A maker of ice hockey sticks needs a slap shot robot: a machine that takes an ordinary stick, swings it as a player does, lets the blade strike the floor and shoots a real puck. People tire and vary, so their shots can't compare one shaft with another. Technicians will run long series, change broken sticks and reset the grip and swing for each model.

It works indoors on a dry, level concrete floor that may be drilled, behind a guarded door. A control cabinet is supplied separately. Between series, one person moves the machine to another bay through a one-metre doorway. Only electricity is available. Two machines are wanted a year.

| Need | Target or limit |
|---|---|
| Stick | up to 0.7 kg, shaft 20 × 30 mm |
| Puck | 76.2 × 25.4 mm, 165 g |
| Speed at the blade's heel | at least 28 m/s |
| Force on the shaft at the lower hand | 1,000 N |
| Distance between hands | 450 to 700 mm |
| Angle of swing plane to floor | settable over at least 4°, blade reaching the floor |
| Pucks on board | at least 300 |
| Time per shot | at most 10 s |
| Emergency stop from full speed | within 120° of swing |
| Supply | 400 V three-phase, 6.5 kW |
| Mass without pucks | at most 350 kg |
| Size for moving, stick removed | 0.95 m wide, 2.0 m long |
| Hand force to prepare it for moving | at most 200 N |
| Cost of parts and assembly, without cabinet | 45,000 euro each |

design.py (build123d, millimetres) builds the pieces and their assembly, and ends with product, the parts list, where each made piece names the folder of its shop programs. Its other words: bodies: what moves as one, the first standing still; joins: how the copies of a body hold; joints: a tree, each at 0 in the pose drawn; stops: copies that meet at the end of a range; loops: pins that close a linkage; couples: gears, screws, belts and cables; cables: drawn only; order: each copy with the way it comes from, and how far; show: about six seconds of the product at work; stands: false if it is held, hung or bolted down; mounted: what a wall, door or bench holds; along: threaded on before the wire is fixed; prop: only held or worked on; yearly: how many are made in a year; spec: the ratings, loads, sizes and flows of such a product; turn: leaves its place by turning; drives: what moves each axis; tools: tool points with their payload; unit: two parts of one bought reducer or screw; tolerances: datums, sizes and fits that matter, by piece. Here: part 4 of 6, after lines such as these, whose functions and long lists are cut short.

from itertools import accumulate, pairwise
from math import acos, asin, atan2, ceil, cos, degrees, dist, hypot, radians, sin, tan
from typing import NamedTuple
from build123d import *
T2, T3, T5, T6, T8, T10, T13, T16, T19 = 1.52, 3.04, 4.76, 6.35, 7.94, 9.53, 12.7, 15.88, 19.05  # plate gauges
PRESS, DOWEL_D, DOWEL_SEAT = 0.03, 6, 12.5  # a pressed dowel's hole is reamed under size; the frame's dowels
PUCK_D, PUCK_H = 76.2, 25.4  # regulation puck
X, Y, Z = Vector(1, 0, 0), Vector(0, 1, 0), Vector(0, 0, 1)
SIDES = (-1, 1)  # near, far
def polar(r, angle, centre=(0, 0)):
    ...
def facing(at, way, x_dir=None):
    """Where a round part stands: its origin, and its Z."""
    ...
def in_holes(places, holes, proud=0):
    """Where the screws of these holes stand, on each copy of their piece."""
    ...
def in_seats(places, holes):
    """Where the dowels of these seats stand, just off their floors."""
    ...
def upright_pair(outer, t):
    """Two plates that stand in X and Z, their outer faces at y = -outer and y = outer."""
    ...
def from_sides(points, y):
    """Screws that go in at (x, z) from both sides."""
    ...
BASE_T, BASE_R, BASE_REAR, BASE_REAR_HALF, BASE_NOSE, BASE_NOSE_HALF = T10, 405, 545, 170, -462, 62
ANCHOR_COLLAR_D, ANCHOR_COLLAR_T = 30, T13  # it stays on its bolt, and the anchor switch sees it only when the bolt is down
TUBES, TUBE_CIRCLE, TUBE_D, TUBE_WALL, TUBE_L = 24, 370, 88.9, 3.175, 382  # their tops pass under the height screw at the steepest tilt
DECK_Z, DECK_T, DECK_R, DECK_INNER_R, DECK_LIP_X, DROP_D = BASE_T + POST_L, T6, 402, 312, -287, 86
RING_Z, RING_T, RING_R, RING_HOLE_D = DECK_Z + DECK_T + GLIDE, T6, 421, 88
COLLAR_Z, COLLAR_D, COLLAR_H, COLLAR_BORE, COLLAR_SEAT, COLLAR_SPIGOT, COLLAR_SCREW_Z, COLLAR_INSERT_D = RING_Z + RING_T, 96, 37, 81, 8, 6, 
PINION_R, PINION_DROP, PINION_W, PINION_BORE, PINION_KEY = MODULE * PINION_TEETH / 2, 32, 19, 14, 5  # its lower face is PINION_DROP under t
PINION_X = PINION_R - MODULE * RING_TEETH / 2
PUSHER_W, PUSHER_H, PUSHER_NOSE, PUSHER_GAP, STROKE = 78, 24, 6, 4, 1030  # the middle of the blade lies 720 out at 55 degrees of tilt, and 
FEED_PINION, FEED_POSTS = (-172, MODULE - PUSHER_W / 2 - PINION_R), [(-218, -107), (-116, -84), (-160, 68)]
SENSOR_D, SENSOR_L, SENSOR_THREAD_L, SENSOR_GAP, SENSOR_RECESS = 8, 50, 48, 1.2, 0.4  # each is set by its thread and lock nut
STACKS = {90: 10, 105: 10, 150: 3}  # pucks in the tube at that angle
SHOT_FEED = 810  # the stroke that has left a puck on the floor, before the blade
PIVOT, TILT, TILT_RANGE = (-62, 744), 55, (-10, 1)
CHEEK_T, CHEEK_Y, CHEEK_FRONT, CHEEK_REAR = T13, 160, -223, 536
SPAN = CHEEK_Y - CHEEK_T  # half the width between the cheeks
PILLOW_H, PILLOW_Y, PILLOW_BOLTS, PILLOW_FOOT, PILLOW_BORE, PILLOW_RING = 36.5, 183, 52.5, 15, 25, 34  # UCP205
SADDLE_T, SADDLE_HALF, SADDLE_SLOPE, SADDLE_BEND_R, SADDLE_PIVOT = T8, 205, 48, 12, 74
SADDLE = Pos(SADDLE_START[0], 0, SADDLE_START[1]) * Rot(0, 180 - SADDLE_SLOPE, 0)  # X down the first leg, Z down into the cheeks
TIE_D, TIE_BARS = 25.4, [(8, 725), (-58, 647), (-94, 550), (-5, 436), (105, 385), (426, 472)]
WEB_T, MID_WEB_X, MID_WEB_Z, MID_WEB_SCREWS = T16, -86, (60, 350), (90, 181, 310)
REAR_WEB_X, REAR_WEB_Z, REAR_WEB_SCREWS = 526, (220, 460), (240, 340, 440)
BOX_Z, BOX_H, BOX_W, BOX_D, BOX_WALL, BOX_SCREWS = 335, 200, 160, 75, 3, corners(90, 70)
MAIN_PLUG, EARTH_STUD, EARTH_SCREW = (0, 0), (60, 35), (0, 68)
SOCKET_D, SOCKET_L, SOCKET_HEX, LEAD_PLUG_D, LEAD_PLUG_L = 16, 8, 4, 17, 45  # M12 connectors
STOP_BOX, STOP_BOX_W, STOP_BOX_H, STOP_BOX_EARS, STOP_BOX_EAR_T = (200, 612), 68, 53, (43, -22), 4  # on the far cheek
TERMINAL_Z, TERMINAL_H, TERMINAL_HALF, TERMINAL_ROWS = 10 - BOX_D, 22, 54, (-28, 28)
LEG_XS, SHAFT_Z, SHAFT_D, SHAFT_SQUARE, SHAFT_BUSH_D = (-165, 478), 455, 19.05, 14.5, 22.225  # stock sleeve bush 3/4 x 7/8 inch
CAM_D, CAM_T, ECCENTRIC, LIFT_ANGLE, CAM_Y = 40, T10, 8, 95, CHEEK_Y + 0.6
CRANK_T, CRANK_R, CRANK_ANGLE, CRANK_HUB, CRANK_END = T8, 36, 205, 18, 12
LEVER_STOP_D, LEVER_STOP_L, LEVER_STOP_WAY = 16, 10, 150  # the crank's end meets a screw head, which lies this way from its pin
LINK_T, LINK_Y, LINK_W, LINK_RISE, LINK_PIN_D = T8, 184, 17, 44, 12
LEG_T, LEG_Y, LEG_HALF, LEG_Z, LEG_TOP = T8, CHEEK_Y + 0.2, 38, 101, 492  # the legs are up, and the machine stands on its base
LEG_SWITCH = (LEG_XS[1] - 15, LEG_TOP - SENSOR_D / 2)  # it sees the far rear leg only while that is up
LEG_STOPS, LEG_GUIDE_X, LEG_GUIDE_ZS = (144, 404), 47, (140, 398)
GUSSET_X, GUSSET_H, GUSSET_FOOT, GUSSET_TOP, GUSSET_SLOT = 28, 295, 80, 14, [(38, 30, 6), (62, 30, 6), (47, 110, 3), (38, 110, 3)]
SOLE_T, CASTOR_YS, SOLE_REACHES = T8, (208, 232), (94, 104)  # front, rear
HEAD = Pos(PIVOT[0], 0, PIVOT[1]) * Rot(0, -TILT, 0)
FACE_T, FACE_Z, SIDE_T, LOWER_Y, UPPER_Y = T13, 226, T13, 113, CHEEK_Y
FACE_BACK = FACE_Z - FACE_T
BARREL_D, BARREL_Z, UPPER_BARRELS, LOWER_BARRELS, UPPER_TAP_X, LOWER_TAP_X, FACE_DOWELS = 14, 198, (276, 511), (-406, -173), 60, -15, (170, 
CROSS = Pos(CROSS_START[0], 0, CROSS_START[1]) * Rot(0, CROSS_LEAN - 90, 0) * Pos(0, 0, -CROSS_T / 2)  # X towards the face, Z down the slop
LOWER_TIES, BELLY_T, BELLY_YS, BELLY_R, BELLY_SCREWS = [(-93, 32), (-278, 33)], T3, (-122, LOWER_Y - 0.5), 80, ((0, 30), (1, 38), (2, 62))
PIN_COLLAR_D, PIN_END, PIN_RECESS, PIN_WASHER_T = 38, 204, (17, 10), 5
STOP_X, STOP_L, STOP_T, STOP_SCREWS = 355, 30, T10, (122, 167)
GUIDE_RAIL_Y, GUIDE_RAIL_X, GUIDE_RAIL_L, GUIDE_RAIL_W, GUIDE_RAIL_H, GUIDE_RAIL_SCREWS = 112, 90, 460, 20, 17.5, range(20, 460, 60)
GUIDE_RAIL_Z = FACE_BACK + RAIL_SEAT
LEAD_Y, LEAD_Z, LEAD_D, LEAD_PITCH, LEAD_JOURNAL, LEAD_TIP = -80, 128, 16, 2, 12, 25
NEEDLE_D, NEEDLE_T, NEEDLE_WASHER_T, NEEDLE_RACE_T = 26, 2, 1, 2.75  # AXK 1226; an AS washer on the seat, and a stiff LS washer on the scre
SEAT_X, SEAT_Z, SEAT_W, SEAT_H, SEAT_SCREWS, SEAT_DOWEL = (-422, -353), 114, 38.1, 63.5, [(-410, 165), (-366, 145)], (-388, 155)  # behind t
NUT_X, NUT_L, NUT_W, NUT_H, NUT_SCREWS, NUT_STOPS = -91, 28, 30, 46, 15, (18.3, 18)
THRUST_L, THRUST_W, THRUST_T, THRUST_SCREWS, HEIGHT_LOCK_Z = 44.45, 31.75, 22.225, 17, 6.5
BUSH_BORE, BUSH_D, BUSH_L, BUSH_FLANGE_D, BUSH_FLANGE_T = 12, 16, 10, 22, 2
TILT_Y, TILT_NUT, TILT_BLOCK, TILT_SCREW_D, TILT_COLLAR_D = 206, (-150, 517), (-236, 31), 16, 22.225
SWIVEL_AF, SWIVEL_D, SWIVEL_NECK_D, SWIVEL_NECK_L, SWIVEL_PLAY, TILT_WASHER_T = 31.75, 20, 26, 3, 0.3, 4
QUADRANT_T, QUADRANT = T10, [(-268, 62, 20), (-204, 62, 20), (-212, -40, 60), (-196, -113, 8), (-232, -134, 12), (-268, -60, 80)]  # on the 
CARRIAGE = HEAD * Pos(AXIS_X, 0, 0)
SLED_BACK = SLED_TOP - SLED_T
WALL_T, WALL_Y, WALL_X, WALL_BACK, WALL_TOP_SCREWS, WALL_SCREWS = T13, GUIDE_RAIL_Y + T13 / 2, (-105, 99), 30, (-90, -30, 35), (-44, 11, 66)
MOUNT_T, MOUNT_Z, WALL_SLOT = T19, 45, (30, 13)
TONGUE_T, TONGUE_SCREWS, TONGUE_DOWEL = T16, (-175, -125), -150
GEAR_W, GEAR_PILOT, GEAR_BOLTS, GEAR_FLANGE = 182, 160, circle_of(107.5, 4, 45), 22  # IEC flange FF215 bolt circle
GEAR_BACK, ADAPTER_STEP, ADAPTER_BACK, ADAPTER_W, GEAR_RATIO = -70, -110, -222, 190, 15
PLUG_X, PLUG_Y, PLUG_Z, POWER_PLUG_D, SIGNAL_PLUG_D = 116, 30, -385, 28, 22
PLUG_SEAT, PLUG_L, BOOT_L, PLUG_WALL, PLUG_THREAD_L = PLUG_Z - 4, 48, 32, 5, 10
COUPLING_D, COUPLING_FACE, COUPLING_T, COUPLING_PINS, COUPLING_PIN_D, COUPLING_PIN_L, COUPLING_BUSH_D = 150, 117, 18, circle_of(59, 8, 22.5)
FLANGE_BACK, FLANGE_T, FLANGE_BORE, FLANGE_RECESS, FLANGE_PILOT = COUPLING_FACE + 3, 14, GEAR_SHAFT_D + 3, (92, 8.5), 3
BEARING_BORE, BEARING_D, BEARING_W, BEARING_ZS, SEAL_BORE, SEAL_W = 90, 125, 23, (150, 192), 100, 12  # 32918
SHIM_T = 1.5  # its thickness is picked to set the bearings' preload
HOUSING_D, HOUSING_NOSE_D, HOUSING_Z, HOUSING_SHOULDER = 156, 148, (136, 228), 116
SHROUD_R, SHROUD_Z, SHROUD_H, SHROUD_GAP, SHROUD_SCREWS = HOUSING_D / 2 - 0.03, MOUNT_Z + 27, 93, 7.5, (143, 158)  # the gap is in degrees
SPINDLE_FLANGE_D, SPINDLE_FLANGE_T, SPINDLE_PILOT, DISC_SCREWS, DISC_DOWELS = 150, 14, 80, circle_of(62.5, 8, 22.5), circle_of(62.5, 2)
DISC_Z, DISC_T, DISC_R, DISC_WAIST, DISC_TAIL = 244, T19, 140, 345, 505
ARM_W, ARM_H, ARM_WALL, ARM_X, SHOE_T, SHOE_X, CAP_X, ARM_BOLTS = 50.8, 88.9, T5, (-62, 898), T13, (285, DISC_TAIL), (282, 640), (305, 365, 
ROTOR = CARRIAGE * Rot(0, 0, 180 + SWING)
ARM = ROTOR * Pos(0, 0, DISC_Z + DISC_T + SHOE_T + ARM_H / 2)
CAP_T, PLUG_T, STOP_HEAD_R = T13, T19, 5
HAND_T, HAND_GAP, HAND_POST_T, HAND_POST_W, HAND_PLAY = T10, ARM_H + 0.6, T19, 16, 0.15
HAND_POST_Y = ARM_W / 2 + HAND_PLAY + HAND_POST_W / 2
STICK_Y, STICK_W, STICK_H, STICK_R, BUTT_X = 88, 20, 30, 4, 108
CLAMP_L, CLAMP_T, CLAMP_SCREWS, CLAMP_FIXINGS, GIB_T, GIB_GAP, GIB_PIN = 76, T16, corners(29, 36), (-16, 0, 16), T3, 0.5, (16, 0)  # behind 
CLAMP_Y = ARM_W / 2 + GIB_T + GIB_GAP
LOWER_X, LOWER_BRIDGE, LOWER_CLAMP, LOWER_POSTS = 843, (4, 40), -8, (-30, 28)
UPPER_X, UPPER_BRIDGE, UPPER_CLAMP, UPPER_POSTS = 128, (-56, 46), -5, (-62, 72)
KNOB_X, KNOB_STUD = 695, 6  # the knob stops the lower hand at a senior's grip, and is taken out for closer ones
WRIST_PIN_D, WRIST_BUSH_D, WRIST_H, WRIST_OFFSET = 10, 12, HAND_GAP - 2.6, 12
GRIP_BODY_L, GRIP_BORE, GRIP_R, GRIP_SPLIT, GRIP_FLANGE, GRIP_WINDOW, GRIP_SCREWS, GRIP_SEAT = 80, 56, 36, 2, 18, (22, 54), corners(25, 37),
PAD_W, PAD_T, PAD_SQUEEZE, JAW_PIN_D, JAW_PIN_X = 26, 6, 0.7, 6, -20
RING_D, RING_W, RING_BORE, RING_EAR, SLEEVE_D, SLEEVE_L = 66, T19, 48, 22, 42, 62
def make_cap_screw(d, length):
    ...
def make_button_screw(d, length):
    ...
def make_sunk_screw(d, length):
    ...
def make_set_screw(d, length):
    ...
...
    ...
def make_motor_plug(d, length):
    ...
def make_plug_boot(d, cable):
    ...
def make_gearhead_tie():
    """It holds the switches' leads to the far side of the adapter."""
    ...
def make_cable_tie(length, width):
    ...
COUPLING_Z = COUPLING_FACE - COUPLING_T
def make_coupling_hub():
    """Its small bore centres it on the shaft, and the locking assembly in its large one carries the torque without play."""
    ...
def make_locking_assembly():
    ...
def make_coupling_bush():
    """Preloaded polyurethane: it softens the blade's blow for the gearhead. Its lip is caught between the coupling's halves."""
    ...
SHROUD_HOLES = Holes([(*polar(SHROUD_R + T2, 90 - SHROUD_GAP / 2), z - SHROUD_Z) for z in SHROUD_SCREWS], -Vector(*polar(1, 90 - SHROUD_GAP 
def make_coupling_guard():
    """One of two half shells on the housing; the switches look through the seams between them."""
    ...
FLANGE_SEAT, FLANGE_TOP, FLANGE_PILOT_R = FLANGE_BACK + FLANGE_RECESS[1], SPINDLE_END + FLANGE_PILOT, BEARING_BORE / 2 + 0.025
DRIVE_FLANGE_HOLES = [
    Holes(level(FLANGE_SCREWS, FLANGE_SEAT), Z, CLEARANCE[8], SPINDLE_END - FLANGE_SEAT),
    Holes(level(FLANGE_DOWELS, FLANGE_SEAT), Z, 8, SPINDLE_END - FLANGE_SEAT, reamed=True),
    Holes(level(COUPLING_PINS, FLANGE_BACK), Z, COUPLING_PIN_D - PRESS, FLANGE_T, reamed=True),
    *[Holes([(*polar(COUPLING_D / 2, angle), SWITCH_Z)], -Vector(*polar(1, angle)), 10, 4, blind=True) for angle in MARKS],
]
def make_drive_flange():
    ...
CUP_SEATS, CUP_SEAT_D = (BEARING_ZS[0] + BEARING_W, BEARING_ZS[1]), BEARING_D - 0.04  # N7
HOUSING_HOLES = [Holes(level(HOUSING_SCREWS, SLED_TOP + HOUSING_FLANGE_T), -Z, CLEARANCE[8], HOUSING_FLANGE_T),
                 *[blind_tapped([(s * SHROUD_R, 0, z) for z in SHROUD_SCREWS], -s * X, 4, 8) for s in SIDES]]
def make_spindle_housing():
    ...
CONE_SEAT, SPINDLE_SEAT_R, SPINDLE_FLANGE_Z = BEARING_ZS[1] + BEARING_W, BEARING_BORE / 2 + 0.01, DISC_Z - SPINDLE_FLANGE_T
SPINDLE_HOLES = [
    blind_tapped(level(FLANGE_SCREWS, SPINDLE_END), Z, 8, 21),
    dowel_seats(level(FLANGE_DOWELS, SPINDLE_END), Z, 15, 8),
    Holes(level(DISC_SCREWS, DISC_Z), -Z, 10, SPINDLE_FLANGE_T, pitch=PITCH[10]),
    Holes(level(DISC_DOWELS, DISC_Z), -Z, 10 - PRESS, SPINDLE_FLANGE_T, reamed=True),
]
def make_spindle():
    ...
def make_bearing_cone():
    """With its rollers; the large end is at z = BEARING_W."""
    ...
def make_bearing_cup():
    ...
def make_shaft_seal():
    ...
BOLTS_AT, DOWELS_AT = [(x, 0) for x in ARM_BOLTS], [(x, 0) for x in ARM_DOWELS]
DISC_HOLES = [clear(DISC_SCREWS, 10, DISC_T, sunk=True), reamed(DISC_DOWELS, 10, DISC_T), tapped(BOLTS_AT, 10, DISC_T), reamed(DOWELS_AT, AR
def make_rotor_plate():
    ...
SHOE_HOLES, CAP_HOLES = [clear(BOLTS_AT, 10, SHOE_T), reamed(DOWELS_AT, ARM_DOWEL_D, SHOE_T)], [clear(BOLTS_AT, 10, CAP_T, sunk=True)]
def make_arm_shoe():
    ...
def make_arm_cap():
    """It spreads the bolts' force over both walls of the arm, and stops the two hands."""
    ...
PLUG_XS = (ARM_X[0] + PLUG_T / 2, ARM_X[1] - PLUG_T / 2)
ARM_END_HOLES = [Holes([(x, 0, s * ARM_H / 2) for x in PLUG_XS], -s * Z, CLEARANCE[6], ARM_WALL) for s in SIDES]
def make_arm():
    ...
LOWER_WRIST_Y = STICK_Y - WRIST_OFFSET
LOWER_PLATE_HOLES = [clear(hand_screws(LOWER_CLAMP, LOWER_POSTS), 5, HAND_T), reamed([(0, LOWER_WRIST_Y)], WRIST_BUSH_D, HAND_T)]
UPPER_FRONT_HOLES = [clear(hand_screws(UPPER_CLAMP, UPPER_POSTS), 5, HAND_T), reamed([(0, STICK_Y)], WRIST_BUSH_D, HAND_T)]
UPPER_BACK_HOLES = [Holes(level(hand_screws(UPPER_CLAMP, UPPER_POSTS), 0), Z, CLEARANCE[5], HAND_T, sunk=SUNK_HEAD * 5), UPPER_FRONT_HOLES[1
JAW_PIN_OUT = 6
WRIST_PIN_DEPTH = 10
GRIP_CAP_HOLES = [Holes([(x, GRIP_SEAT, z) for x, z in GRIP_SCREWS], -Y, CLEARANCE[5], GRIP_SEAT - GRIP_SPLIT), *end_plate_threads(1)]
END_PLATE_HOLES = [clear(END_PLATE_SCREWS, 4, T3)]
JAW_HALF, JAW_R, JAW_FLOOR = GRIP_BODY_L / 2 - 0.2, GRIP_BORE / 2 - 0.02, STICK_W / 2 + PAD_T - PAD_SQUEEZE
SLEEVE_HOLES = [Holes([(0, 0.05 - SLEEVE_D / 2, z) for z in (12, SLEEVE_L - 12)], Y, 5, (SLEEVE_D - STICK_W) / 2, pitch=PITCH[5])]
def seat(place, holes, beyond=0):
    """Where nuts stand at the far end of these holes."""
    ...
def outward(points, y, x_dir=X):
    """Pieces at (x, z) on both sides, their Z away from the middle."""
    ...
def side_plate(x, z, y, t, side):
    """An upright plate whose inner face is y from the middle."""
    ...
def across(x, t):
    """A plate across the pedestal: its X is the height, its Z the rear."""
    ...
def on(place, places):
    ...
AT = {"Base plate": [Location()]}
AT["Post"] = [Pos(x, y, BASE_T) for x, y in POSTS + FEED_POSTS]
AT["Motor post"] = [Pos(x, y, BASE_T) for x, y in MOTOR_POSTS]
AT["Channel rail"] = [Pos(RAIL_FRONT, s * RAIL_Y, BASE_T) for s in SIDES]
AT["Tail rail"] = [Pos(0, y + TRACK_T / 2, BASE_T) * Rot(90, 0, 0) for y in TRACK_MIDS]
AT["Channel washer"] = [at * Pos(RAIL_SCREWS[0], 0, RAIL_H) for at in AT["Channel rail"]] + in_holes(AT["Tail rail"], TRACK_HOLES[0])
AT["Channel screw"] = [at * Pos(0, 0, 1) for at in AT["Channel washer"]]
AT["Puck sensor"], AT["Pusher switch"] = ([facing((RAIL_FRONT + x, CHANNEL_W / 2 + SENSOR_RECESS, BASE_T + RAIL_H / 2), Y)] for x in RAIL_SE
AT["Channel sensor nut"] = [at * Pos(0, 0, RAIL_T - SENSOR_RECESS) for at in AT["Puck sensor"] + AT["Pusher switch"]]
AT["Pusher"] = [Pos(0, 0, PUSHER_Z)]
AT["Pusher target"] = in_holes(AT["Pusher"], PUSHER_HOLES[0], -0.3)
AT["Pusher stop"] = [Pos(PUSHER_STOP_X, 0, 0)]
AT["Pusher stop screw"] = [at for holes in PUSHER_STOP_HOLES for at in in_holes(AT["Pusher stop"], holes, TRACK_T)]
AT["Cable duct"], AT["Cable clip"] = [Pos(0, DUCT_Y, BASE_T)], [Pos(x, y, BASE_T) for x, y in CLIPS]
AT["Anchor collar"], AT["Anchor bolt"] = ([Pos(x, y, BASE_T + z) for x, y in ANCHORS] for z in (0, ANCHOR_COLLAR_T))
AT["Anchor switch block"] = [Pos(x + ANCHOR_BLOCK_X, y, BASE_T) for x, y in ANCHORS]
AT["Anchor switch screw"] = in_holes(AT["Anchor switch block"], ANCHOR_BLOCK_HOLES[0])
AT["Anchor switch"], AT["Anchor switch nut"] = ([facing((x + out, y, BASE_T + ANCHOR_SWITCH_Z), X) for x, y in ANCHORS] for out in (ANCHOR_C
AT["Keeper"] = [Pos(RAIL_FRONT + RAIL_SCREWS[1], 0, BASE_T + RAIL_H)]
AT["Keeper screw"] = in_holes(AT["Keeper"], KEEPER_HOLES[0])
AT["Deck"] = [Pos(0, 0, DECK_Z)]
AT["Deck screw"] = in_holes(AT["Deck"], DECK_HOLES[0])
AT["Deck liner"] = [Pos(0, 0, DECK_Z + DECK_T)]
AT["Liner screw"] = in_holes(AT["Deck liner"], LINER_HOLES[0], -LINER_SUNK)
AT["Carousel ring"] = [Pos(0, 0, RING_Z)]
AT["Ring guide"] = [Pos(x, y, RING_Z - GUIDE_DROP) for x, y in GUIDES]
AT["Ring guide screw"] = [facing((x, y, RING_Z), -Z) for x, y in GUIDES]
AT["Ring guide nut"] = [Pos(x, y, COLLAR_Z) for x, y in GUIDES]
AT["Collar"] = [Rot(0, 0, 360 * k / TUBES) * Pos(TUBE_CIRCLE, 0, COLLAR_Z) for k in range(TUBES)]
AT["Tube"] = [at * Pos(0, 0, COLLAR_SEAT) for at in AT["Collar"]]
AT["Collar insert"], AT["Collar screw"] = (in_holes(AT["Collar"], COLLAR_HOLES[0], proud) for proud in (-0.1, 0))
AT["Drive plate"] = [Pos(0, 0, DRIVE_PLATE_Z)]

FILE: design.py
AT["Drive plate screw"] = in_holes(AT["Drive plate"], DRIVE_PLATE_HOLES[0])
AT["Feed plate"] = [Pos(0, 0, DECK_Z)]
AT["Feed plate screw"] = in_holes(AT["Feed plate"], FEED_PLATE_HOLES[0])
AT["Gearmotor"] = AT["Gearmotor shaft"] = [Pos(PINION_X, 0, GEARMOTOR_Z) * Rot(0, 0, 180)]
AT["Feed motor"] = AT["Feed motor shaft"] = [Pos(*FEED_PINION, DECK_Z + T6) * Rot(0, 0, 90)]
AT["Gearmotor screw"] = seat(AT["Drive plate"][0], DRIVE_PLATE_HOLES[1]) + seat(AT["Feed plate"][0], FEED_PLATE_HOLES[1])
AT["Pinion guard"] = [at * Pos(0, 0, -T6) * Rot(180, 0, 0) for at in AT["Gearmotor"] + AT["Feed motor"]]
AT["Pinion guard screw"] = in_holes(AT["Pinion guard"], SKIRT_HOLES)
AT["Pinion"] = [at * Pos(0, 0, -PINION_DROP) for at in AT["Gearmotor"] + AT["Feed motor"]]
AT["Pinion washer"] = [at * Rot(180, 0, 0) for at in AT["Pinion"]]
AT["Pinion screw"] = [at * Pos(0, 0, 2) for at in AT["Pinion washer"]]
AT["Index switch"] = [Pos(*INDEX_AT, COLLAR_Z + SENSOR_GAP)]
AT["Index switch nut"] = [Pos(*INDEX_AT, GEARMOTOR_Z)]
AT["Puck"] = [Pos(-TUBE_CIRCLE, 0, BASE_T), Pos(PUSHER_GAP - SHOT_FEED - TUBE_CIRCLE, 0, 0), *[Pos(*polar(TUBE_CIRCLE, angle), RING_Z + k * PUCK_H) for angle, count in STACKS.items() for k in range(count)]]

AT["Cheek"] = upright_pair(CHEEK_Y, CHEEK_T)
AT["Tie bar"] = [facing((x, 0, z), Y) for x, z in TIE_BARS]
AT["Mid web"], AT["Rear web"] = [across(MID_WEB_X, WEB_T)], [across(REAR_WEB_X, WEB_T)]
AT["Cheek screw"] = from_sides(CHEEK_SCREWS, CHEEK_Y)
AT["Foot block"] = [Pos(x, y, BASE_T) * Rot(0, 0, 180 * (y > 0)) for x, y in FEET]
AT["Foot washer"], AT["Foot screw"] = (in_holes(AT["Foot block"], FOOT_HOLES[0], proud) for proud in (0, 1.6))
AT["Nut boss"] = [side_plate(*TILT_NUT, CHEEK_Y, 0, -1)]
AT["Saddle"] = [SADDLE]
AT["Saddle screw"] = [at for holes in SADDLE_HOLES for at in in_holes([SADDLE], holes)]
AT["Saddle dowel"] = in_seats(AT["Cheek"], CHEEK_SEATS)
BOX = AT["Rear web"][0] * Pos(BOX_Z, 0, 0)
PANEL = BOX * Pos(0, 0, WEB_T)
PANEL_FACE = PANEL * Pos(0, 0, T3)
AT["Junction box"], AT["Connector panel"] = [BOX], [PANEL]
AT["Box screw"], AT["Panel screw"] = in_holes(AT["Rear web"], BOX_FIXINGS), in_holes([PANEL], PANEL_HOLES[0])
AT["Terminal strip"] = [BOX * Pos(0, 0, TERMINAL_Z)]
AT["Terminal screw"] = in_holes(AT["Terminal strip"], TERMINAL_FEET)
AT["Lead socket"], AT["Lead plug"] = (in_holes([BOX], BOX_SOCKET_HOLES, proud) for proud in (0, SOCKET_HEX))
AT["Main socket"] = AT["Main plug"] = [PANEL_FACE * Pos(*MAIN_PLUG)]
AT["Stop box"] = [facing((STOP_BOX[0], CHEEK_Y, STOP_BOX[1]), Y, -X)]
AT["Stop button"], AT["Stop box screw"] = [AT["Stop box"][0] * Pos(0, 0, STOP_BOX_H)], in_holes(AT["Stop box"], STOP_BOX_HOLES)
AT["Leg switch"], AT["Leg switch nut"] = ([facing((LEG_SWITCH[0], y, LEG_SWITCH[1]), -Y)] for y in (CHEEK_Y - SENSOR_RECESS, SPAN))
AT["Socket screw"], AT["Socket nut"] = in_holes(AT["Main socket"], MAIN_PLUG_FEET), seat(PANEL, PANEL_HOLES[1])
AT["Earth stud"] = in_holes([PANEL], PANEL_HOLES[2])
AT["Earth lug"] = [PANEL * Pos(*EARTH_STUD) * Rot(0, 180, 0), BOX * Pos(*EARTH_SCREW) * Rot(0, 180, 0)]
AT["Earth nut"], AT["Earth screw"] = ([at * Pos(0, 0, 0.8)] for at in AT["Earth lug"])

SHAFTS = [(x, SHAFT_Z) for x in LEG_XS]
LEGS = [Pos(x, 0, 0) * Rot(0, 0, 180 * (s > 0)) for s in SIDES for x in LEG_XS]  # each drawn as on the near side
AT["Shaft bush"] = outward(SHAFTS, SPAN)
AT["Lift shaft"] = [facing((x, 0, z), -Y, X) for x, z in SHAFTS]
AT["Cam"] = AT["Cam roller"] = outward([(x + CAM_CENTRE[0], z) for x, z in SHAFTS], CAM_Y)
AT["Crank"], AT["Lift lever"] = ([side_plate(x, z, CAM_Y + CAM_T, CRANK_T, -1)] for x, z in SHAFTS)
AT["Lever grip"] = [AT["Lift lever"][0] * GRIP]
AT["Shaft washer"] = [facing((x, s * (CAM_Y + CAM_T + CRANK_T * (s < 0)), z), s * Y) for s in SIDES for x, z in SHAFTS]
AT["Shaft screw"] = [at * Pos(0, 0, 2) for at in AT["Shaft washer"]]
LINK_PINS = [(x + CRANK_PIN[0], z + CRANK_PIN[1]) for x, z in SHAFTS]
AT["Lift link"] = [side_plate(*LINK_PINS[0], LINK_Y, LINK_T, -1)]
AT["Link pin"] = [facing((x, -CAM_Y - CAM_T, z), -Y) for x, z in LINK_PINS]
AT["Link spacer"] = [at * Pos(0, 0, CRANK_T) for at in AT["Link pin"]]
AT["Lever stop spacer"], AT["Lever stop"] = ([side_plate(*LEVER_STOP, CHEEK_Y + out, 0, -1)] for out in (0, LEVER_STOP_L))
AT["Leg plate"] = [side_plate(x, 0, LEG_Y, LEG_T, s) for s in SIDES for x in LEG_XS]
AT["Front sole"], AT["Rear sole"] = ([leg * Pos(0, -LEG_Y, LEG_Z) for leg in LEGS[end::2]] for end in range(2))
AT["Gusset"] = [leg * facing((s * GUSSET_X + T6 / 2, -LEG_Y - LEG_T, LEG_FOOT_Z), -X, -Y) for leg in LEGS for s in SIDES]
CASTORS = [Pos(x, s * y, LEG_Z) for s in SIDES for x, y in zip(LEG_XS, CASTOR_YS)]
AT["Locked castor"], AT["Castor plate"], AT["Castor fork"] = CASTORS[::2], CASTORS[1::2], CASTORS[1::2]  # the front ones, inside the carousel, have no room to swivel
AT["Castor wheel"] = [at * facing((AXLE[0], 0, AXLE[1]), Y) for at in CASTORS]
AT["Castor screw"] = in_holes(CASTORS, CASTOR_HOLES)
AT["Leg guide"] = [leg * facing((s * LEG_GUIDE_X, -CHEEK_Y, z), -Y, s * X) for leg in LEGS for s in SIDES for z in LEG_GUIDE_ZS]
AT["Leg guide screw"] = in_holes(AT["Leg guide"], LEG_GUIDE_HOLES[0])
AT["Leg stop screw"] = from_sides(LEG_STOP_SCREWS, CHEEK_Y)

AT["Pillow block"] = [SADDLE * Pos(SADDLE_PIVOT, s * PILLOW_Y, 0) * Rot(180, 0, 0) for s in SIDES]
AT["Pillow insert"] = on(HEAD, outward([(0, 0)], PILLOW_Y, Z))
AT["Insert screw"] = [at for holes in INSERT_SCREWS for at in in_holes(AT["Pillow insert"], holes, 6 - (PILLOW_RING - PILLOW_BORE) / 2)]
AT["Pillow washer"], AT["Pillow bolt"] = (in_holes(AT["Pillow block"], PILLOW_FEET, proud) for proud in (0, 2))
AT["Pillow nut"] = seat(SADDLE, PILLOW_HOLES)
AT["Pivot pin"] = on(HEAD, outward([(0, 0)], SPAN))
AT["Pivot washer"], AT["Pivot screw"] = ([at * Rot(180, 0, 0) * Pos(0, 0, z) for at in AT["Pivot pin"]] for z in (0, PIN_WASHER_T))
AT["Face plate"] = [HEAD * Pos(0, 0, FACE_BACK)]
AT["Face screw"], AT["Face middle screw"] = in_holes(AT["Face plate"], FACE_HOLES[0]), in_holes(AT["Face plate"], FACE_HOLES[1])
AT["Barrel nut"] = [HEAD * facing((x, s * y - SIDE_T / 2, BARREL_Z), Y, -X) for xs, y in ((UPPER_BARRELS, UPPER_MID), (LOWER_BARRELS, LOWER_MID)) for x in xs for s in SIDES]
AT["Upper guard"] = AT["Lower guard"] = [HEAD * Pos(0, 0, FACE_Z)]
AT["Guard screw"] = in_holes(AT["Upper guard"], UPPER_GUARD_HOLES[0]) + in_holes(AT["Lower guard"], LOWER_GUARD_HOLES[0])
AT["Upper side"], AT["Lower side"] = on(HEAD, upright_pair(UPPER_Y, SIDE_T)), on(HEAD, upright_pair(LOWER_Y, SIDE_T))
AT["Face dowel"] = in_seats(AT["Upper side"], UPPER_SIDE_SEATS)

AT["Cross plate"] = [HEAD * CROSS]
AT["Cross tie screw"] = in_holes(AT["Cross plate"], CROSS_TIE_HOLES)
AT["Upper side screw"] = on(HEAD, from_sides(UPPER_SIDE_SCREWS[:2], UPPER_Y))
AT["Travel stop"] = on(HEAD * Pos(STOP_X, 0, 0), upright_pair(SPAN, STOP_T))
AT["Travel stop screw"] = on(HEAD, from_sides(UPPER_SIDE_SCREWS[2:], UPPER_Y))
AT["Head tie bar"] = [HEAD * facing((x, 0, z), Y) for x, z in LOWER_TIES]
AT["Head tie screw"] = on(HEAD, from_sides(LOWER_TIES, LOWER_Y))
AT["Belly plate"] = [HEAD]
AT["Belly screw"] = [at for holes in BELLY_HOLES for at in in_holes([HEAD], holes)]
AT["Guide rail"] = [HEAD * Pos(GUIDE_RAIL_X, s * GUIDE_RAIL_Y, GUIDE_RAIL_Z) for s in SIDES]
AT["Guide rail screw"] = in_holes(AT["Guide rail"], GUIDE_RAIL_HOLES)
AT["Runner"] = [CARRIAGE * Pos(x, y, GUIDE_RAIL_Z) for x, y in RUNNERS]
AT["Screw bracket"] = [HEAD]
AT["Bracket screw"], AT["Thrust screw"] = in_holes([HEAD], BRACKET_HOLES[0]), in_holes([HEAD], BRACKET_HOLES[1])
AT["Thrust seat"], AT["Seat screw"], AT["Seat dowel"] = [HEAD], in_holes(AT["Lower side"][:1], SEAT_FIXINGS), in_seats([HEAD], SEAT_HOLES[3])
AT["Thrust block"] = [HEAD * facing((THRUST_X, LEAD_Y, LEAD_Z), -X, Y)]
AT["Thrust bush"] = [HEAD * facing((SEAT_X[0], LEAD_Y, LEAD_Z), -X), AT["Thrust block"][0] * Pos(0, 0, THRUST_T)]
AT["Thrust washer"], AT["Thrust needles"] = ([HEAD * facing((SEAT_X[1] + x, LEAD_Y, LEAD_Z), X)] for x in (0, NEEDLE_WASHER_T))
AT["Height lock"] = [AT["Thrust block"][0] * facing((0, 0.02 - LEAD_JOURNAL / 2 - 20, HEIGHT_LOCK_Z), -Y)]
AT["Lead screw"] = AT["Height handwheel"] = [HEAD * facing((SMALL_WHEEL_X, LEAD_Y, LEAD_Z), -X, -Y) * Rot(0, 0, 170)]
AT["Height wheel pin"] = [AT["Lead screw"][0] * facing((12, 0, 6), -X)]
AT["Lead nut"] = [HEAD * Pos(NUT_X, LEAD_Y, LEAD_Z)]
AT["Tilt screw"] = [TILT_SCREW]
AT["Tilt block"], AT["Tilt nut"] = ([facing((x, -TILT_Y, z), Y, TILT_WAY)] for x, z in (tilt_block_at(TILT), TILT_NUT))
AT["Tilt bush"] = on(TILT_SCREW, [Pos(0, 0, SWIVEL_AF / 2), Rot(180, 0, 0) * Pos(0, 0, SWIVEL_AF / 2)])
AT["Tilt handwheel"] = [TILT_SCREW * Pos(0, 0, TILT_HUB)]
AT["Tilt wheel pin"] = [AT["Tilt handwheel"][0] * facing((12, 0, 6), -X)]
AT["Tilt stop washer"] = [TILT_SCREW * facing((0, 0, TILT_TIP), -Z)]
AT["Tilt stop screw"] = [AT["Tilt stop washer"][0] * Pos(0, 0, TILT_WASHER_T)]
AT["Tilt boss"] = [HEAD * side_plate(*TILT_BLOCK, LOWER_Y, 0, -1)]
AT["Boss screw"] = in_holes(AT["Tilt boss"], TILT_BOSS_HOLES[0])
AT["Boss dowel"] = on(HEAD, outward(BOSS_DOWELS_AT, LOWER_Y - 11))
AT["Tilt oiler"] = in_holes(AT["Tilt block"], TILT_BLOCK_HOLES[2])
AT["Quadrant"] = [HEAD * side_plate(0, 0, LOWER_Y, QUADRANT_T, 1)]
AT["Quadrant screw"] = seat(AT["Quadrant"][0], QUADRANT_HOLES[0])
AT["Clamp T-nut"], AT["Clamp boss"], AT["Clamp washer"], AT["Clamp bolt"] = ([HEAD * facing((x, y, z), Y, (x, 0, z))] for x, z in [polar(CLAMP_R, CLAMP_ANGLE)] for y in (LOWER_Y, SPAN, CHEEK_Y, CHEEK_Y + PIN_WASHER_T))
AT["Swivel washer"] = [AT["Tilt nut"][0] * Pos(0, 0, NUT_SHANK[1]), AT["Tilt block"][0] * Pos(0, 0, BLOCK_SHANK[1])]
AT["Swivel screw"] = [at * Pos(0, 0, 2) for at in AT["Swivel washer"]]

AT["Carriage plate"] = [CARRIAGE * Pos(0, 0, SLED_BACK)]
AT["Runner screw"], AT["Wall screw"], AT["Tongue screw"] = (in_holes(AT["Carriage plate"], holes) for holes in SLED_HOLES[:3])
AT["Carriage wall"] = on(CARRIAGE, upright_pair(WALL_Y, WALL_T))
AT["Nut tongue"] = [CARRIAGE * Pos(0, TONGUE_Y + TONGUE_T, 0) * Rot(90, 0, 0)]
AT["Wall dowel"], AT["Tongue dowel"] = in_seats(AT["Carriage wall"], WALL_SEATS), in_seats(AT["Nut tongue"], TONGUE_HOLES[2])
AT["Lead nut screw"] = seat(AT["Nut tongue"][0], TONGUE_HOLES[1])
AT["Nut stop screw"] = in_holes(AT["Nut tongue"], TONGUE_HOLES[3])
AT["Gearhead mount"] = [CARRIAGE * Pos(0, 0, MOUNT_Z)]
AT["Mount dowel"] = [at for holes in MOUNT_SEATS for at in in_seats(AT["Gearhead mount"], holes)]
AT["Coupling guard"] = [CARRIAGE * Pos(0, 0, SHROUD_Z) * Rot(0, 0, SHROUD_GAP / 2 - s * 90) for s in SIDES]
AT["Coupling guard screw"] = in_holes(AT["Coupling guard"], SHROUD_HOLES)
AT["Mount washer"] = on(CARRIAGE, from_sides(WALL_SCREWS_AT, WALL_Y))
AT["Mount screw"] = [at * Pos(0, 0, 1.6) for at in AT["Mount washer"]]
AT["Gearhead bolt"] = in_holes(AT["Gearhead mount"], MOUNT_BOLTS)
AT["Gearhead nut"] = seat(AT["Gearhead mount"][0], MOUNT_BOLTS, GEAR_FLANGE)
AT["Motor bolt"] = in_holes([CARRIAGE], MOTOR_BOLTS)
AT["Power plug"], AT["Feedback plug"] = ([CARRIAGE * facing((PLUG_X, y, PLUG_SEAT), -Z)] for y, _ in PLUGS)
AT["Power plug boot"], AT["Feedback plug boot"] = ([AT[plug][0] * Pos(0, 0, PLUG_L)] for plug in ("Power plug", "Feedback plug"))
AT["Gearhead tie"] = [CARRIAGE * Pos(0, 0, ADAPTER_STEP + 1)]
AT["Swing switch"] = on(CARRIAGE, from_sides([(0, SWITCH_Z)], COUPLING_D / 2 + SENSOR_GAP))
AT["Swing switch nut"] = on(CARRIAGE, from_sides([(0, SWITCH_Z)], WALL_Y))
AT["Housing screw"] = in_holes([CARRIAGE], HOUSING_HOLES[0])
AT["Bearing cone"] = AT["Bearing cup"] = on(CARRIAGE, [facing((0, 0, CUP_SEATS[0]), -Z), Pos(0, 0, CUP_SEATS[1])])
AT["Shaft seal"] = on(CARRIAGE, [Pos(0, 0, HOUSING_Z[0]), facing((0, 0, HOUSING_Z[1]), -Z)])
for name in ("Gearhead", "Gearhead adapter", "Gearhead input", "Servo motor", "Servo rotor", "Spindle housing"):
    AT[name] = [CARRIAGE]
for name in ("Gearhead output", "Coupling hub", "Locking assembly", "Drive flange", "Spindle"):
    AT[name] = [ROTOR]
AT["Coupling bush"] = [ROTOR * Pos(x, y, COUPLING_Z) for x, y in COUPLING_PINS]
AT["Coupling pin"] = [ROTOR * Pos(x, y, FLANGE_BACK + FLANGE_T - COUPLING_PIN_L) for x, y in COUPLING_PINS]
AT["Flange screw"] = in_holes([ROTOR], DRIVE_FLANGE_HOLES[0])
AT["Flange dowel"] = in_seats([ROTOR], SPINDLE_HOLES[1])
AT["Preload shim"] = [ROTOR * Pos(0, 0, FLANGE_TOP)]
AT["Rotor plate"] = [ROTOR * Pos(0, 0, DISC_Z)]
AT["Rotor screw"] = in_holes(AT["Rotor plate"], DISC_HOLES[0])
AT["Rotor dowel"] = [ROTOR * Pos(x, y, SPINDLE_FLANGE_Z + 1) for x, y in DISC_DOWELS]

AT["Arm"], AT["Arm shoe"], AT["Arm cap"] = [ARM], [ROTOR * Pos(0, 0, DISC_Z + DISC_T)], [ARM * Pos(0, 0, ARM_H / 2)]
AT["Arm dowel"] = [ROTOR * Pos(x, y, DISC_Z + 1) for x, y in DOWELS_AT]
AT["Arm sleeve"] = [ARM * Pos(x, y, -ARM_H / 2) for x, y in BOLTS_AT]
AT["Arm bolt"] = in_holes(AT["Arm cap"], CAP_HOLES[0])
AT["Arm plug"] = [ARM * facing((x - PLUG_T / 2, 0, 0), X, Y) for x in PLUG_XS]
AT["Arm end screw"] = [at for holes in ARM_END_HOLES for at in in_holes([ARM], holes)]
AT["Rule"] = [ARM * facing((0, ARM_W / 2, 0), Y, X)]
AT["Stop knob"] = [ARM * Pos(KNOB_X, 0, ARM_H / 2)]
LOWER_HAND, UPPER_HAND = ARM * Pos(LOWER_X, 0, 0), ARM * Pos(UPPER_X, 0, 0)
LOWER_GRIP, UPPER_GRIP = LOWER_HAND * Pos(0, STICK_Y, 0), UPPER_HAND * Pos(0, STICK_Y, 0)
HAND_PLATES = [Pos(0, 0, -HAND_GAP / 2 - HAND_T), Pos(0, 0, HAND_GAP / 2)]  # back, front
AT["Lower hand plate"] = on(LOWER_HAND, HAND_PLATES)
AT["Upper hand back"], AT["Upper hand front"] = ([UPPER_HAND * at] for at in HAND_PLATES)
HANDS = (("Lower", LOWER_HAND, LOWER_CLAMP, LOWER_POSTS, LOWER_WRIST_Y), ("Upper", UPPER_HAND, UPPER_CLAMP, UPPER_POSTS, STICK_Y))
AT["Hand post"] = [hand * facing((x - HAND_POST_T / 2, HAND_POST_Y, 0), X, Y) for _, hand, _, posts, _ in HANDS for x in posts]
AT["Gib"], AT["Clamp block"] = ([hand * facing((x, -y, 0), -Y, X) for _, hand, x, *_ in HANDS] for y in (ARM_W / 2, CLAMP_Y))
AT["Gib pin"] = [at * Pos(*GIB_PIN, 0.5) for at in AT["Gib"]]
for (size, hand, _, _, wrist_y), gib in zip(HANDS, AT["Gib"]):
    AT[f"{size} clamp screw"] = [gib * Pos(x, y, GIB_T + 20) for x, y in CLAMP_SCREWS]
    AT[f"{size} wrist bush"] = [hand * facing((0, wrist_y, s * HAND_GAP / 2), -s * Z) for s in SIDES]
    AT[f"{size} wrist pin"] = [hand * facing((0, wrist_y, s * (WRIST_H / 2 - WRIST_PIN_DEPTH + 1)), s * Z) for s in SIDES]
AT["Lock screw"] = [AT["Clamp block"][0] * Pos(0, 0, CLAMP_T)]
AT["Lower hand screw"] = seat(AT["Lower hand plate"][0], LOWER_PLATE_HOLES[0]) + in_holes(AT["Lower hand plate"][1:], LOWER_PLATE_HOLES[0])
AT["Upper front screw"], AT["Upper back screw"] = in_holes(AT["Upper hand front"], UPPER_FRONT_HOLES[0]), in_holes(AT["Upper hand back"], UPPER_BACK_HOLES[0])
AT["Grip body"] = AT["Grip cap"] = [LOWER_GRIP]
AT["Grip screw"] = in_holes([LOWER_GRIP], GRIP_CAP_HOLES[0])
AT["Grip end plate"] = [LOWER_GRIP * facing((end * GRIP_BODY_L / 2, 0, 0), end * X, s * Y) for s in SIDES for end in SIDES]
AT["End plate screw"] = in_holes(AT["Grip end plate"], END_PLATE_HOLES[0])
AT["Jaw"] = [LOWER_GRIP * facing((0, 0, 0), X, s * Z) for s in SIDES]
AT["Jaw pin"] = [LOWER_GRIP * facing((JAW_PIN_X, -JAW_R - JAW_PIN_OUT, 0), Y)]
AT["Jaw pad"] = [LOWER_GRIP * facing((0, s * JAW_FLOOR, 0), -s * Y, X) for s in SIDES]
AT["Upper ring"] = AT["Upper liner"] = [UPPER_GRIP * facing((-RING_W / 2, 0, 0), X, Y)]
AT["Stick"] = [ARM * Pos(0, STICK_Y, 0)]
AT["Butt sleeve"] = [AT["Stick"][0] * facing((BUTT_X, 0, 0), X, -Z)]
AT["Sleeve screw"] = [AT["Butt sleeve"][0] * facing((0, -STICK_W / 2 - 8, z), -Y) for _, _, z in SLEEVE_HOLES[0].spots]

# The leads hang behind the machine in one bundle, and end on the floor in the plugs for the cabinet's sockets.
BUNDLE_Y, LEAD_END, CABINET_PLUG_L = -100, 1520, 80
BUNDLE = [((581, 672), (0.45, -0.9)), ((705, 396), (0.5, -0.87)), ((925, 160), (0.78, -0.62)), ((1170, 27), (1, -0.22)), ((1320, 15), (1, 0))]  # X and Z, and the way there
CABINET_PLUGS = {"Control": (-160, 32), "Power": (-110, POWER_PLUG_D), "Feedback": (-68, SIGNAL_PLUG_D), "Home": (-36, LEAD_PLUG_D), "Overrun": (-10, LEAD_PLUG_D)}  # y and diameter
for name, (y, d) in CABINET_PLUGS.items():
    AT[f"{name} lead plug"] = [facing((LEAD_END, y, d / 2), -X)]
AT["Upper cable tie"], AT["Lower cable tie"] = ([facing((x, BUNDLE_Y, z), (dx, 0, dz), Y) * Pos(middle) * Rot(0, 0, 180)] for ((x, z), (dx, dz)), middle in ((BUNDLE[0], (5, 0, 0)), (BUNDLE[2], (3.5, -4.5, 0))))


def placed(name, piece):
    return [at * piece for at in AT[name]]


if __name__ == "__main__":
    assembly = Compound(children=[
        *placed("Base plate", make_base_plate()),  # Base plate
        *placed("Anchor collar", make_washer(12.2, ANCHOR_COLLAR_D, ANCHOR_COLLAR_T)),  # Anchor collar
        *placed("Anchor bolt", make_anchor_bolt()),  # Anchor bolt
        *placed("Anchor switch block", make_anchor_switch_block()),  # Anchor switch block
        *placed("Anchor switch screw", make_button_screw(5, 25)),  # Anchor switch screw
        *placed("Anchor switch", make_sensor()),  # Anchor switch
        *placed("Anchor switch nut", make_nut(8, 13, 4)),  # Anchor switch nut
        *placed("Post", make_post()),  # Post
        *placed("Motor post", make_motor_post()),  # Motor post
        *placed("Channel rail", make_channel_rail()),  # Channel rail
        *placed("Tail rail", make_tail_rail()),  # Tail rail
        *placed("Channel washer", make_washer(5.3, 10, 1)),  # Channel washer
        *placed("Channel screw", make_button_screw(5, 35)),  # Channel screw
        *placed("Puck sensor", make_sensor()),  # Puck sensor
        *placed("Pusher switch", make_sensor()),  # Pusher switch
        *placed("Channel sensor nut", make_nut(8, 13, 4)),  # Channel sensor nut
        *placed("Pusher", make_pusher()),  # Pusher
        *placed("Pusher target", make_set_screw(8, 16)),  # Pusher target
        *placed("Pusher stop", make_pusher_stop()),  # Pusher stop
        *placed("Pusher stop screw", make_button_screw(8, 25)),  # Pusher stop screw
        *placed("Cable duct", make_cable_duct()),  # Cable duct
        *placed("Cable clip", make_cable_clip()),  # Cable clip
        *placed("Keeper", make_keeper()),  # Keeper
        *placed("Keeper screw", make_button_screw(5, 35)),  # Keeper screw
        *placed("Feed plate", make_feed_plate()),  # Feed plate
        *placed("Feed plate screw", make_cap_screw(6, 45)),  # Feed plate screw
        *placed("Feed motor", make_gearmotor()),  # Feed motor
        *placed("Feed motor shaft", make_gearmotor_shaft()),  # Feed motor shaft
        *placed("Deck", make_deck()),  # Deck
        *placed("Deck screw", make_sunk_screw(6, 45)),  # Deck screw
        *placed("Deck liner", make_deck_liner()),  # Deck liner
        *placed("Liner screw", make_sunk_screw(3, 8)),  # Liner screw
        *placed("Carousel ring", make_carousel_ring()),  # Carousel ring
        *placed("Ring guide", make_ring_guide()),  # Ring guide
        *placed("Ring guide screw", make_ring_guide_screw()),  # Ring guide screw
        *placed("Ring guide nut", make_nut(8, 13, 6.8, 2.4)),  # Ring guide nut
        *placed("Collar", make_collar()),  # Collar
        *placed("Collar insert", make_insert(4, 3)),  # Collar insert
        *placed("Tube", make_tube()),  # Tube
        *placed("Collar screw", make_button_screw(4, 6)),  # Collar screw
        *placed("Drive plate", make_drive_plate()),  # Drive plate
        *placed("Drive plate screw", make_cap_screw(6, 70)),  # Drive plate screw
        *placed("Gearmotor", make_gearmotor()),  # Gearmotor
        *placed("Gearmotor shaft", make_gearmotor_shaft()),  # Gearmotor shaft
        *placed("Gearmotor screw", make_button_screw(5, 16)),  # Gearmotor screw
        *placed("Pinion guard", make_pinion_guard()),  # Pinion guard
        *placed("Pinion guard screw", make_button_screw(4, 8)),  # Pinion guard screw
        *placed("Pinion", make_pinion()),  # Pinion
        *placed("Pinion washer", make_washer(5.3, 20, 2)),  # Pinion washer
        *placed("Pinion screw", make_button_screw(5, 12)),  # Pinion screw
        *placed("Index switch", make_sensor()),  # Index switch
        *placed("Index switch nut", make_nut(8, 13, 4)),  # Index switch nut
        *placed("Puck", make_puck()),  # Puck
        *placed("Cheek", make_cheek()),  # Cheek
        *placed("Nut boss", make_nut_boss()),  # Nut boss
        *placed("Tie bar", make_tie_bar()),  # Tie bar
        *placed("Mid web", make_mid_web()),  # Mid web
        *placed("Rear web", make_rear_web()),  # Rear web
        *placed("Cheek screw", make_button_screw(8, 30)),  # Cheek screw
        *placed("Foot block", make_foot_block()),  # Foot block
        *placed("Foot washer", make_washer(8.4, 16, 1.6)),  # Foot washer
        *placed("Foot screw", make_cap_screw(8, 35)),  # Foot screw
        *placed("Saddle", make_saddle()),  # Saddle
        *placed("Saddle screw", make_button_screw(6, 20)),  # Saddle screw
        *placed("Saddle dowel", make_dowel(DOWEL_D, 24)),  # Saddle dowel
        *placed("Junction box", make_junction_box()),  # Junction box
        *placed("Box screw", make_sunk_screw(5, 25)),  # Box screw
        *placed("Connector panel", make_connector_panel()),  # Connector panel
        *placed("Panel screw", make_button_screw(5, 16)),  # Panel screw

        *placed("Terminal strip", make_terminal_strip()),  # Terminal strip
        *placed("Terminal screw", make_cap_screw(4, 8)),  # Terminal screw
        *placed("Lead socket", make_lead_socket()),  # Lead socket
        *placed("Lead plug", make_motor_plug(LEAD_PLUG_D, LEAD_PLUG_L)),  # Lead plug
        *placed("Main socket", make_main_socket()),  # Main socket
        *placed("Main plug", make_main_plug()),  # Main plug
        *placed("Socket screw", make_button_screw(4, 12)),  # Socket screw
        *placed("Socket nut", make_nut(4, 7, 3.2, 1.8)),  # Socket nut
        *placed("Earth stud", make_button_screw(5, 12)),  # Earth stud
        *placed("Earth lug", make_earth_lug()),  # Earth lug
        *placed("Earth nut", make_nut(5, 8, 4.7, 1.5)),  # Earth nut
        *placed("Earth screw", make_cap_screw(5, 8)),  # Earth screw
        *placed("Stop box", make_stop_box()),  # Stop box
        *placed("Stop button", make_stop_button()),  # Stop button
        *placed("Stop box screw", make_button_screw(5, 10)),  # Stop box screw
        *placed("Leg switch", make_sensor()),  # Leg switch
        *placed("Leg switch nut", make_nut(8, 13, 4)),  # Leg switch nut
        *placed("Shaft bush", make_washer(SHAFT_D + 0.08, SHAFT_BUSH_D + PRESS, CHEEK_T)),  # Shaft bush
        *placed("Lift shaft", make_lift_shaft()),  # Lift shaft
        *placed("Cam", make_cam()),  # Cam
        *placed("Cam roller", make_cam_roller()),  # Cam roller
        *placed("Crank", make_crank()),  # Crank
        *placed("Lift lever", make_lift_lever()),  # Lift lever
        *placed("Lever grip", make_lever_grip()),  # Lever grip
        *placed("Shaft washer", make_washer(6.4, 24, 2)),  # Shaft washer
        *placed("Shaft screw", make_button_screw(6, 12)),  # Shaft screw
        *placed("Lift link", make_lift_link()),  # Lift link
        *placed("Link pin", make_link_pin()),  # Link pin
        *placed("Link spacer", make_washer(LINK_PIN_D + 0.3, 18, LINK_SPACER_L)),  # Link spacer
        *placed("Lever stop spacer", make_washer(10.5, LEVER_STOP_D, LEVER_STOP_L)),  # Lever stop spacer
        *placed("Lever stop", make_cap_screw(10, 20)),  # Lever stop
        *placed("Leg plate", make_leg_plate()),  # Leg plate
        *placed("Front sole", make_front_sole()),  # Front sole
        *placed("Rear sole", make_rear_sole()),  # Rear sole
        *placed("Gusset", make_gusset()),  # Gusset
        *placed("Locked castor", make_locked_castor()),  # Locked castor
        *placed("Castor plate", make_castor_plate()),  # Castor plate
        *placed("Castor fork", make_castor_fork()),  # Castor fork
        *placed("Castor wheel", make_castor_wheel()),  # Castor wheel
        *placed("Castor screw", make_button_screw(6, 16)),  # Castor screw
        *placed("Leg guide", make_leg_guide()),  # Leg guide
        *placed("Leg guide screw", make_button_screw(8, 25)),  # Leg guide screw
        *placed("Leg stop screw", make_cap_screw(8, 12)),  # Leg stop screw
        *placed("Pillow block", make_pillow_block()),  # Pillow block
        *placed("Pillow insert", make_pillow_insert()),  # Pillow insert
        *placed("Insert screw", make_set_screw(6, 6)),  # Insert screw
        *placed("Pillow washer", make_washer(10.5, 20, 2)),  # Pillow washer
        *placed("Pillow bolt", make_cap_screw(10, 40)),  # Pillow bolt
        *placed("Pillow nut", make_nut(10, 16, 8.4, 3)),  # Pillow nut
        *placed("Pivot pin", make_pivot_pin()),  # Pivot pin
        *placed("Pivot washer", make_washer(13, 35, PIN_WASHER_T)),  # Pivot washer
        *placed("Pivot screw", make_cap_screw(12, 25)),  # Pivot screw
        *placed("Face plate", make_face_plate()),  # Face plate
        *placed("Face screw", make_button_screw(8, 35)),  # Face screw
        *placed("Face middle screw", make_button_screw(6, 25)),  # Face middle screw
        *placed("Face dowel", make_dowel(DOWEL_D, 24)),  # Face dowel
        *placed("Barrel nut", make_barrel_nut()),  # Barrel nut
        *placed("Upper guard", make_upper_guard()),  # Upper guard
        *placed("Lower guard", make_lower_guard()),  # Lower guard
        *placed("Guard screw", make_button_screw(5, 16)),  # Guard screw
        *placed("Upper side", make_upper_side()),  # Upper side
        *placed("Lower side", make_lower_side()),  # Lower side
        *placed("Cross plate", make_cross_plate()),  # Cross plate
        *placed("Cross tie screw", make_cap_screw(6, 30)),  # Cross tie screw
        *placed("Upper side screw", make_button_screw(8, 30)),  # Upper side screw
        *placed("Travel stop", make_travel_stop()),  # Travel stop
        *placed("Travel stop screw", make_button_screw(8, 22)),  # Travel stop screw
        *placed("Head tie bar", make_head_tie_bar()),  # Head tie bar
        *placed("Head tie screw", make_button_screw(8, 30)),  # Head tie screw
        *placed("Belly plate", make_belly_plate()),  # Belly plate
        *placed("Belly screw", make_button_screw(5, 12)),  # Belly screw
        *placed("Guide rail", make_guide_rail()),  # Guide rail
        *placed("Guide rail screw", make_cap_screw(5, 20)),  # Guide rail screw
        *placed("Runner", make_runner()),  # Runner
        *placed("Screw bracket", make_screw_bracket()),  # Screw bracket
        *placed("Bracket screw", make_button_screw(8, 20)),  # Bracket screw
        *placed("Thrust seat", make_thrust_seat()),  # Thrust seat
        *placed("Seat screw", make_sunk_screw(8, 30)),  # Seat screw
        *placed("Seat dowel", make_dowel(10, 24)),  # Seat dowel
        *placed("Thrust screw", make_button_screw(5, 20)),  # Thrust screw
        *placed("Thrust block", make_thrust_block()),  # Thrust block
        *placed("Thrust bush", make_flanged_bush(BUSH_BORE + 0.02, BUSH_D, BUSH_L, BUSH_FLANGE_D, BUSH_FLANGE_T)),  # Thrust bush
        *placed("Thrust washer", make_washer(LEAD_JOURNAL + 0.1, NEEDLE_D, NEEDLE_WASHER_T)),  # Thrust washer
        *placed("Thrust needles", make_washer(LEAD_JOURNAL + 0.1, NEEDLE_D, NEEDLE_T + NEEDLE_RACE_T)),  # Thrust needles
        *placed("Height lock", make_thumb_screw(20)),  # Height lock
        *placed("Lead screw", make_lead_screw()),  # Lead screw
        *placed("Height handwheel", make_small_handwheel()),  # Height handwheel
        *placed("Height wheel pin", make_dowel(4, 24)),  # Height wheel pin
        *placed("Lead nut", make_lead_nut()),  # Lead nut
        *placed("Tilt screw", make_tilt_screw()),  # Tilt screw
        *placed("Tilt block", make_tilt_block()),  # Tilt block
        *placed("Tilt nut", make_tilt_nut()),  # Tilt nut
        *placed("Tilt bush", make_flanged_bush(BUSH_BORE + 0.02, BUSH_D, BUSH_L, BUSH_FLANGE_D, BUSH_FLANGE_T)),  # Tilt bush
        *placed("Tilt handwheel", make_large_handwheel()),  # Tilt handwheel
        *placed("Tilt wheel pin", make_dowel(4, 24)),  # Tilt wheel pin
        *placed("Tilt stop washer", make_washer(6.4, 24, TILT_WASHER_T)),  # Tilt stop washer
        *placed("Tilt stop screw", make_button_screw(6, 12)),  # Tilt stop screw
        *placed("Tilt boss", make_tilt_boss()),  # Tilt boss
        *placed("Boss screw", make_button_screw(6, 20)),  # Boss screw
        *placed("Boss dowel", make_dowel(DOWEL_D, 20)),  # Boss dowel
        *placed("Tilt oiler", make_oiler()),  # Tilt oiler
        *placed("Swivel washer", make_washer(8.4, 28, 2)),  # Swivel washer
        *placed("Swivel screw", make_button_screw(8, 16)),  # Swivel screw
        *placed("Quadrant", make_quadrant()),  # Quadrant
        *placed("Quadrant screw", make_button_screw(6, 20)),  # Quadrant screw
        *placed("Clamp boss", make_clamp_boss()),  # Clamp boss
        *placed("Clamp T-nut", make_t_nut()),  # Clamp T-nut
        *placed("Clamp washer", make_washer(13, 35, PIN_WASHER_T)),  # Clamp washer
        *placed("Clamp bolt", make_hex_bolt(60)),  # Clamp bolt
        *placed("Carriage plate", make_carriage_plate()),  # Carriage plate
        *placed("Runner screw", make_cap_screw(5, 25)),  # Runner screw
        *placed("Wall screw", make_cap_screw(6, 35)),  # Wall screw
        *placed("Tongue screw", make_cap_screw(8, 35)),  # Tongue screw
        *placed("Wall dowel", make_dowel(DOWEL_D, 24)),  # Wall dowel
        *placed("Tongue dowel", make_dowel(DOWEL_D, 24)),  # Tongue dowel
        *placed("Carriage wall", make_carriage_wall()),  # Carriage wall
        *placed("Nut tongue", make_nut_tongue()),  # Nut tongue
        *placed("Lead nut screw", make_cap_screw(8, 30)),  # Lead nut screw
        *placed("Nut stop screw", make_cap_screw(5, 12)),  # Nut stop screw
        *placed("Gearhead mount", make_gearhead_mount()),  # Gearhead mount
        *placed("Mount washer", make_washer(8.4, 16, 1.6)),  # Mount washer
        *placed("Mount screw", make_cap_screw(8, 25)),  # Mount screw
        *placed("Mount dowel", make_dowel(DOWEL_D, 24)),  # Mount dowel
        *placed("Coupling guard", make_coupling_guard()),  # Coupling guard
        *placed("Coupling guard screw", make_button_screw(4, 8)),  # Coupling guard screw
        *placed("Gearhead bolt", make_hex_bolt(60)),  # Gearhead bolt
        *placed("Gearhead nut", make_nut(12, 18, 10.8, 3.6)),  # Gearhead nut
        *placed("Motor bolt", make_cap_screw(12, 40)),  # Motor bolt
        *placed("Power plug", make_motor_plug(POWER_PLUG_D, PLUG_L)),  # Power plug
        *placed("Feedback plug", make_motor_plug(SIGNAL_PLUG_D, PLUG_L)),  # Feedback plug
        *placed("Power plug boot", make_plug_boot(POWER_PLUG_D, 16)),  # Power plug boot
        *placed("Feedback plug boot", make_plug_boot(SIGNAL_PLUG_D, 10)),  # Feedback plug boot
        *placed("Gearhead tie", make_gearhead_tie()),  # Gearhead tie
        *placed("Upper cable tie", make_cable_tie(30, 20)),  # Upper cable tie
        *placed("Lower cable tie", make_cable_tie(31, 30.5)),  # Lower cable tie
        *placed("Control lead plug", make_motor_plug(CABINET_PLUGS["Control"][1], CABINET_PLUG_L)),  # Control lead plug
        *placed("Power lead plug", make_motor_plug(POWER_PLUG_D, CABINET_PLUG_L)),  # Power lead plug
        *placed("Feedback lead plug", make_motor_plug(SIGNAL_PLUG_D, CABINET_PLUG_L)),  # Feedback lead plug
        *placed("Home lead plug", make_motor_plug(LEAD_PLUG_D, LEAD_PLUG_L)),  # Home lead plug
        *placed("Overrun lead plug", make_motor_plug(LEAD_PLUG_D, LEAD_PLUG_L)),  # Overrun lead plug
        *placed("Swing switch", make_sensor()),  # Swing switch
        *placed("Swing switch nut", make_nut(8, 13, 4)),  # Swing switch nut
        *placed("Housing screw", make_cap_screw(8, 30)),  # Housing screw
        *placed("Bearing cone", make_bearing_cone()),  # Bearing cone
        *placed("Bearing cup", make_bearing_cup()),  # Bearing cup
        *placed("Shaft seal", make_shaft_seal()),  # Shaft seal
        *placed("Gearhead", make_gearhead()),  # Gearhead
        *placed("Gearhead adapter", make_gearhead_adapter()),  # Gearhead adapter
        *placed("Gearhead input", make_gearhead_input()),  # Gearhead input
        *placed("Servo motor", make_servo_motor()),  # Servo motor
        *placed("Servo rotor", make_servo_rotor()),  # Servo rotor
        *placed("Spindle housing", make_spindle_housing()),  # Spindle housing
        *placed("Gearhead output", make_gearhead_output()),  # Gearhead output
        *placed("Coupling hub", make_coupling_hub()),  # Coupling hub
        *placed("Locking assembly", make_locking_assembly()),  # Locking assembly
        *placed("Drive flange", make_drive_flange()),  # Drive flange
        *placed("Spindle", make_spindle()),  # Spindle
        *placed("Preload shim", make_washer(BEARING_BORE + 0.1, SEAL_BORE, SHIM_T)),  # Preload shim
        *placed("Coupling bush", make_coupling_bush()),  # Coupling bush
        *placed("Coupling pin", make_dowel(COUPLING_PIN_D, COUPLING_PIN_L)),  # Coupling pin
        *placed("Flange screw", make_cap_screw(8, 35)),  # Flange screw
        *placed("Flange dowel", make_dowel(8, 30)),  # Flange dowel
        *placed("Rotor plate", make_rotor_plate()),  # Rotor plate
        *placed("Rotor screw", make_sunk_screw(10, 30)),  # Rotor screw
        *placed("Rotor dowel", make_dowel(10, 30)),  # Rotor dowel
        *placed("Arm", make_arm()),  # Arm
        *placed("Arm shoe", make_arm_shoe()),  # Arm shoe
        *placed("Arm cap", make_arm_cap()),  # Arm cap
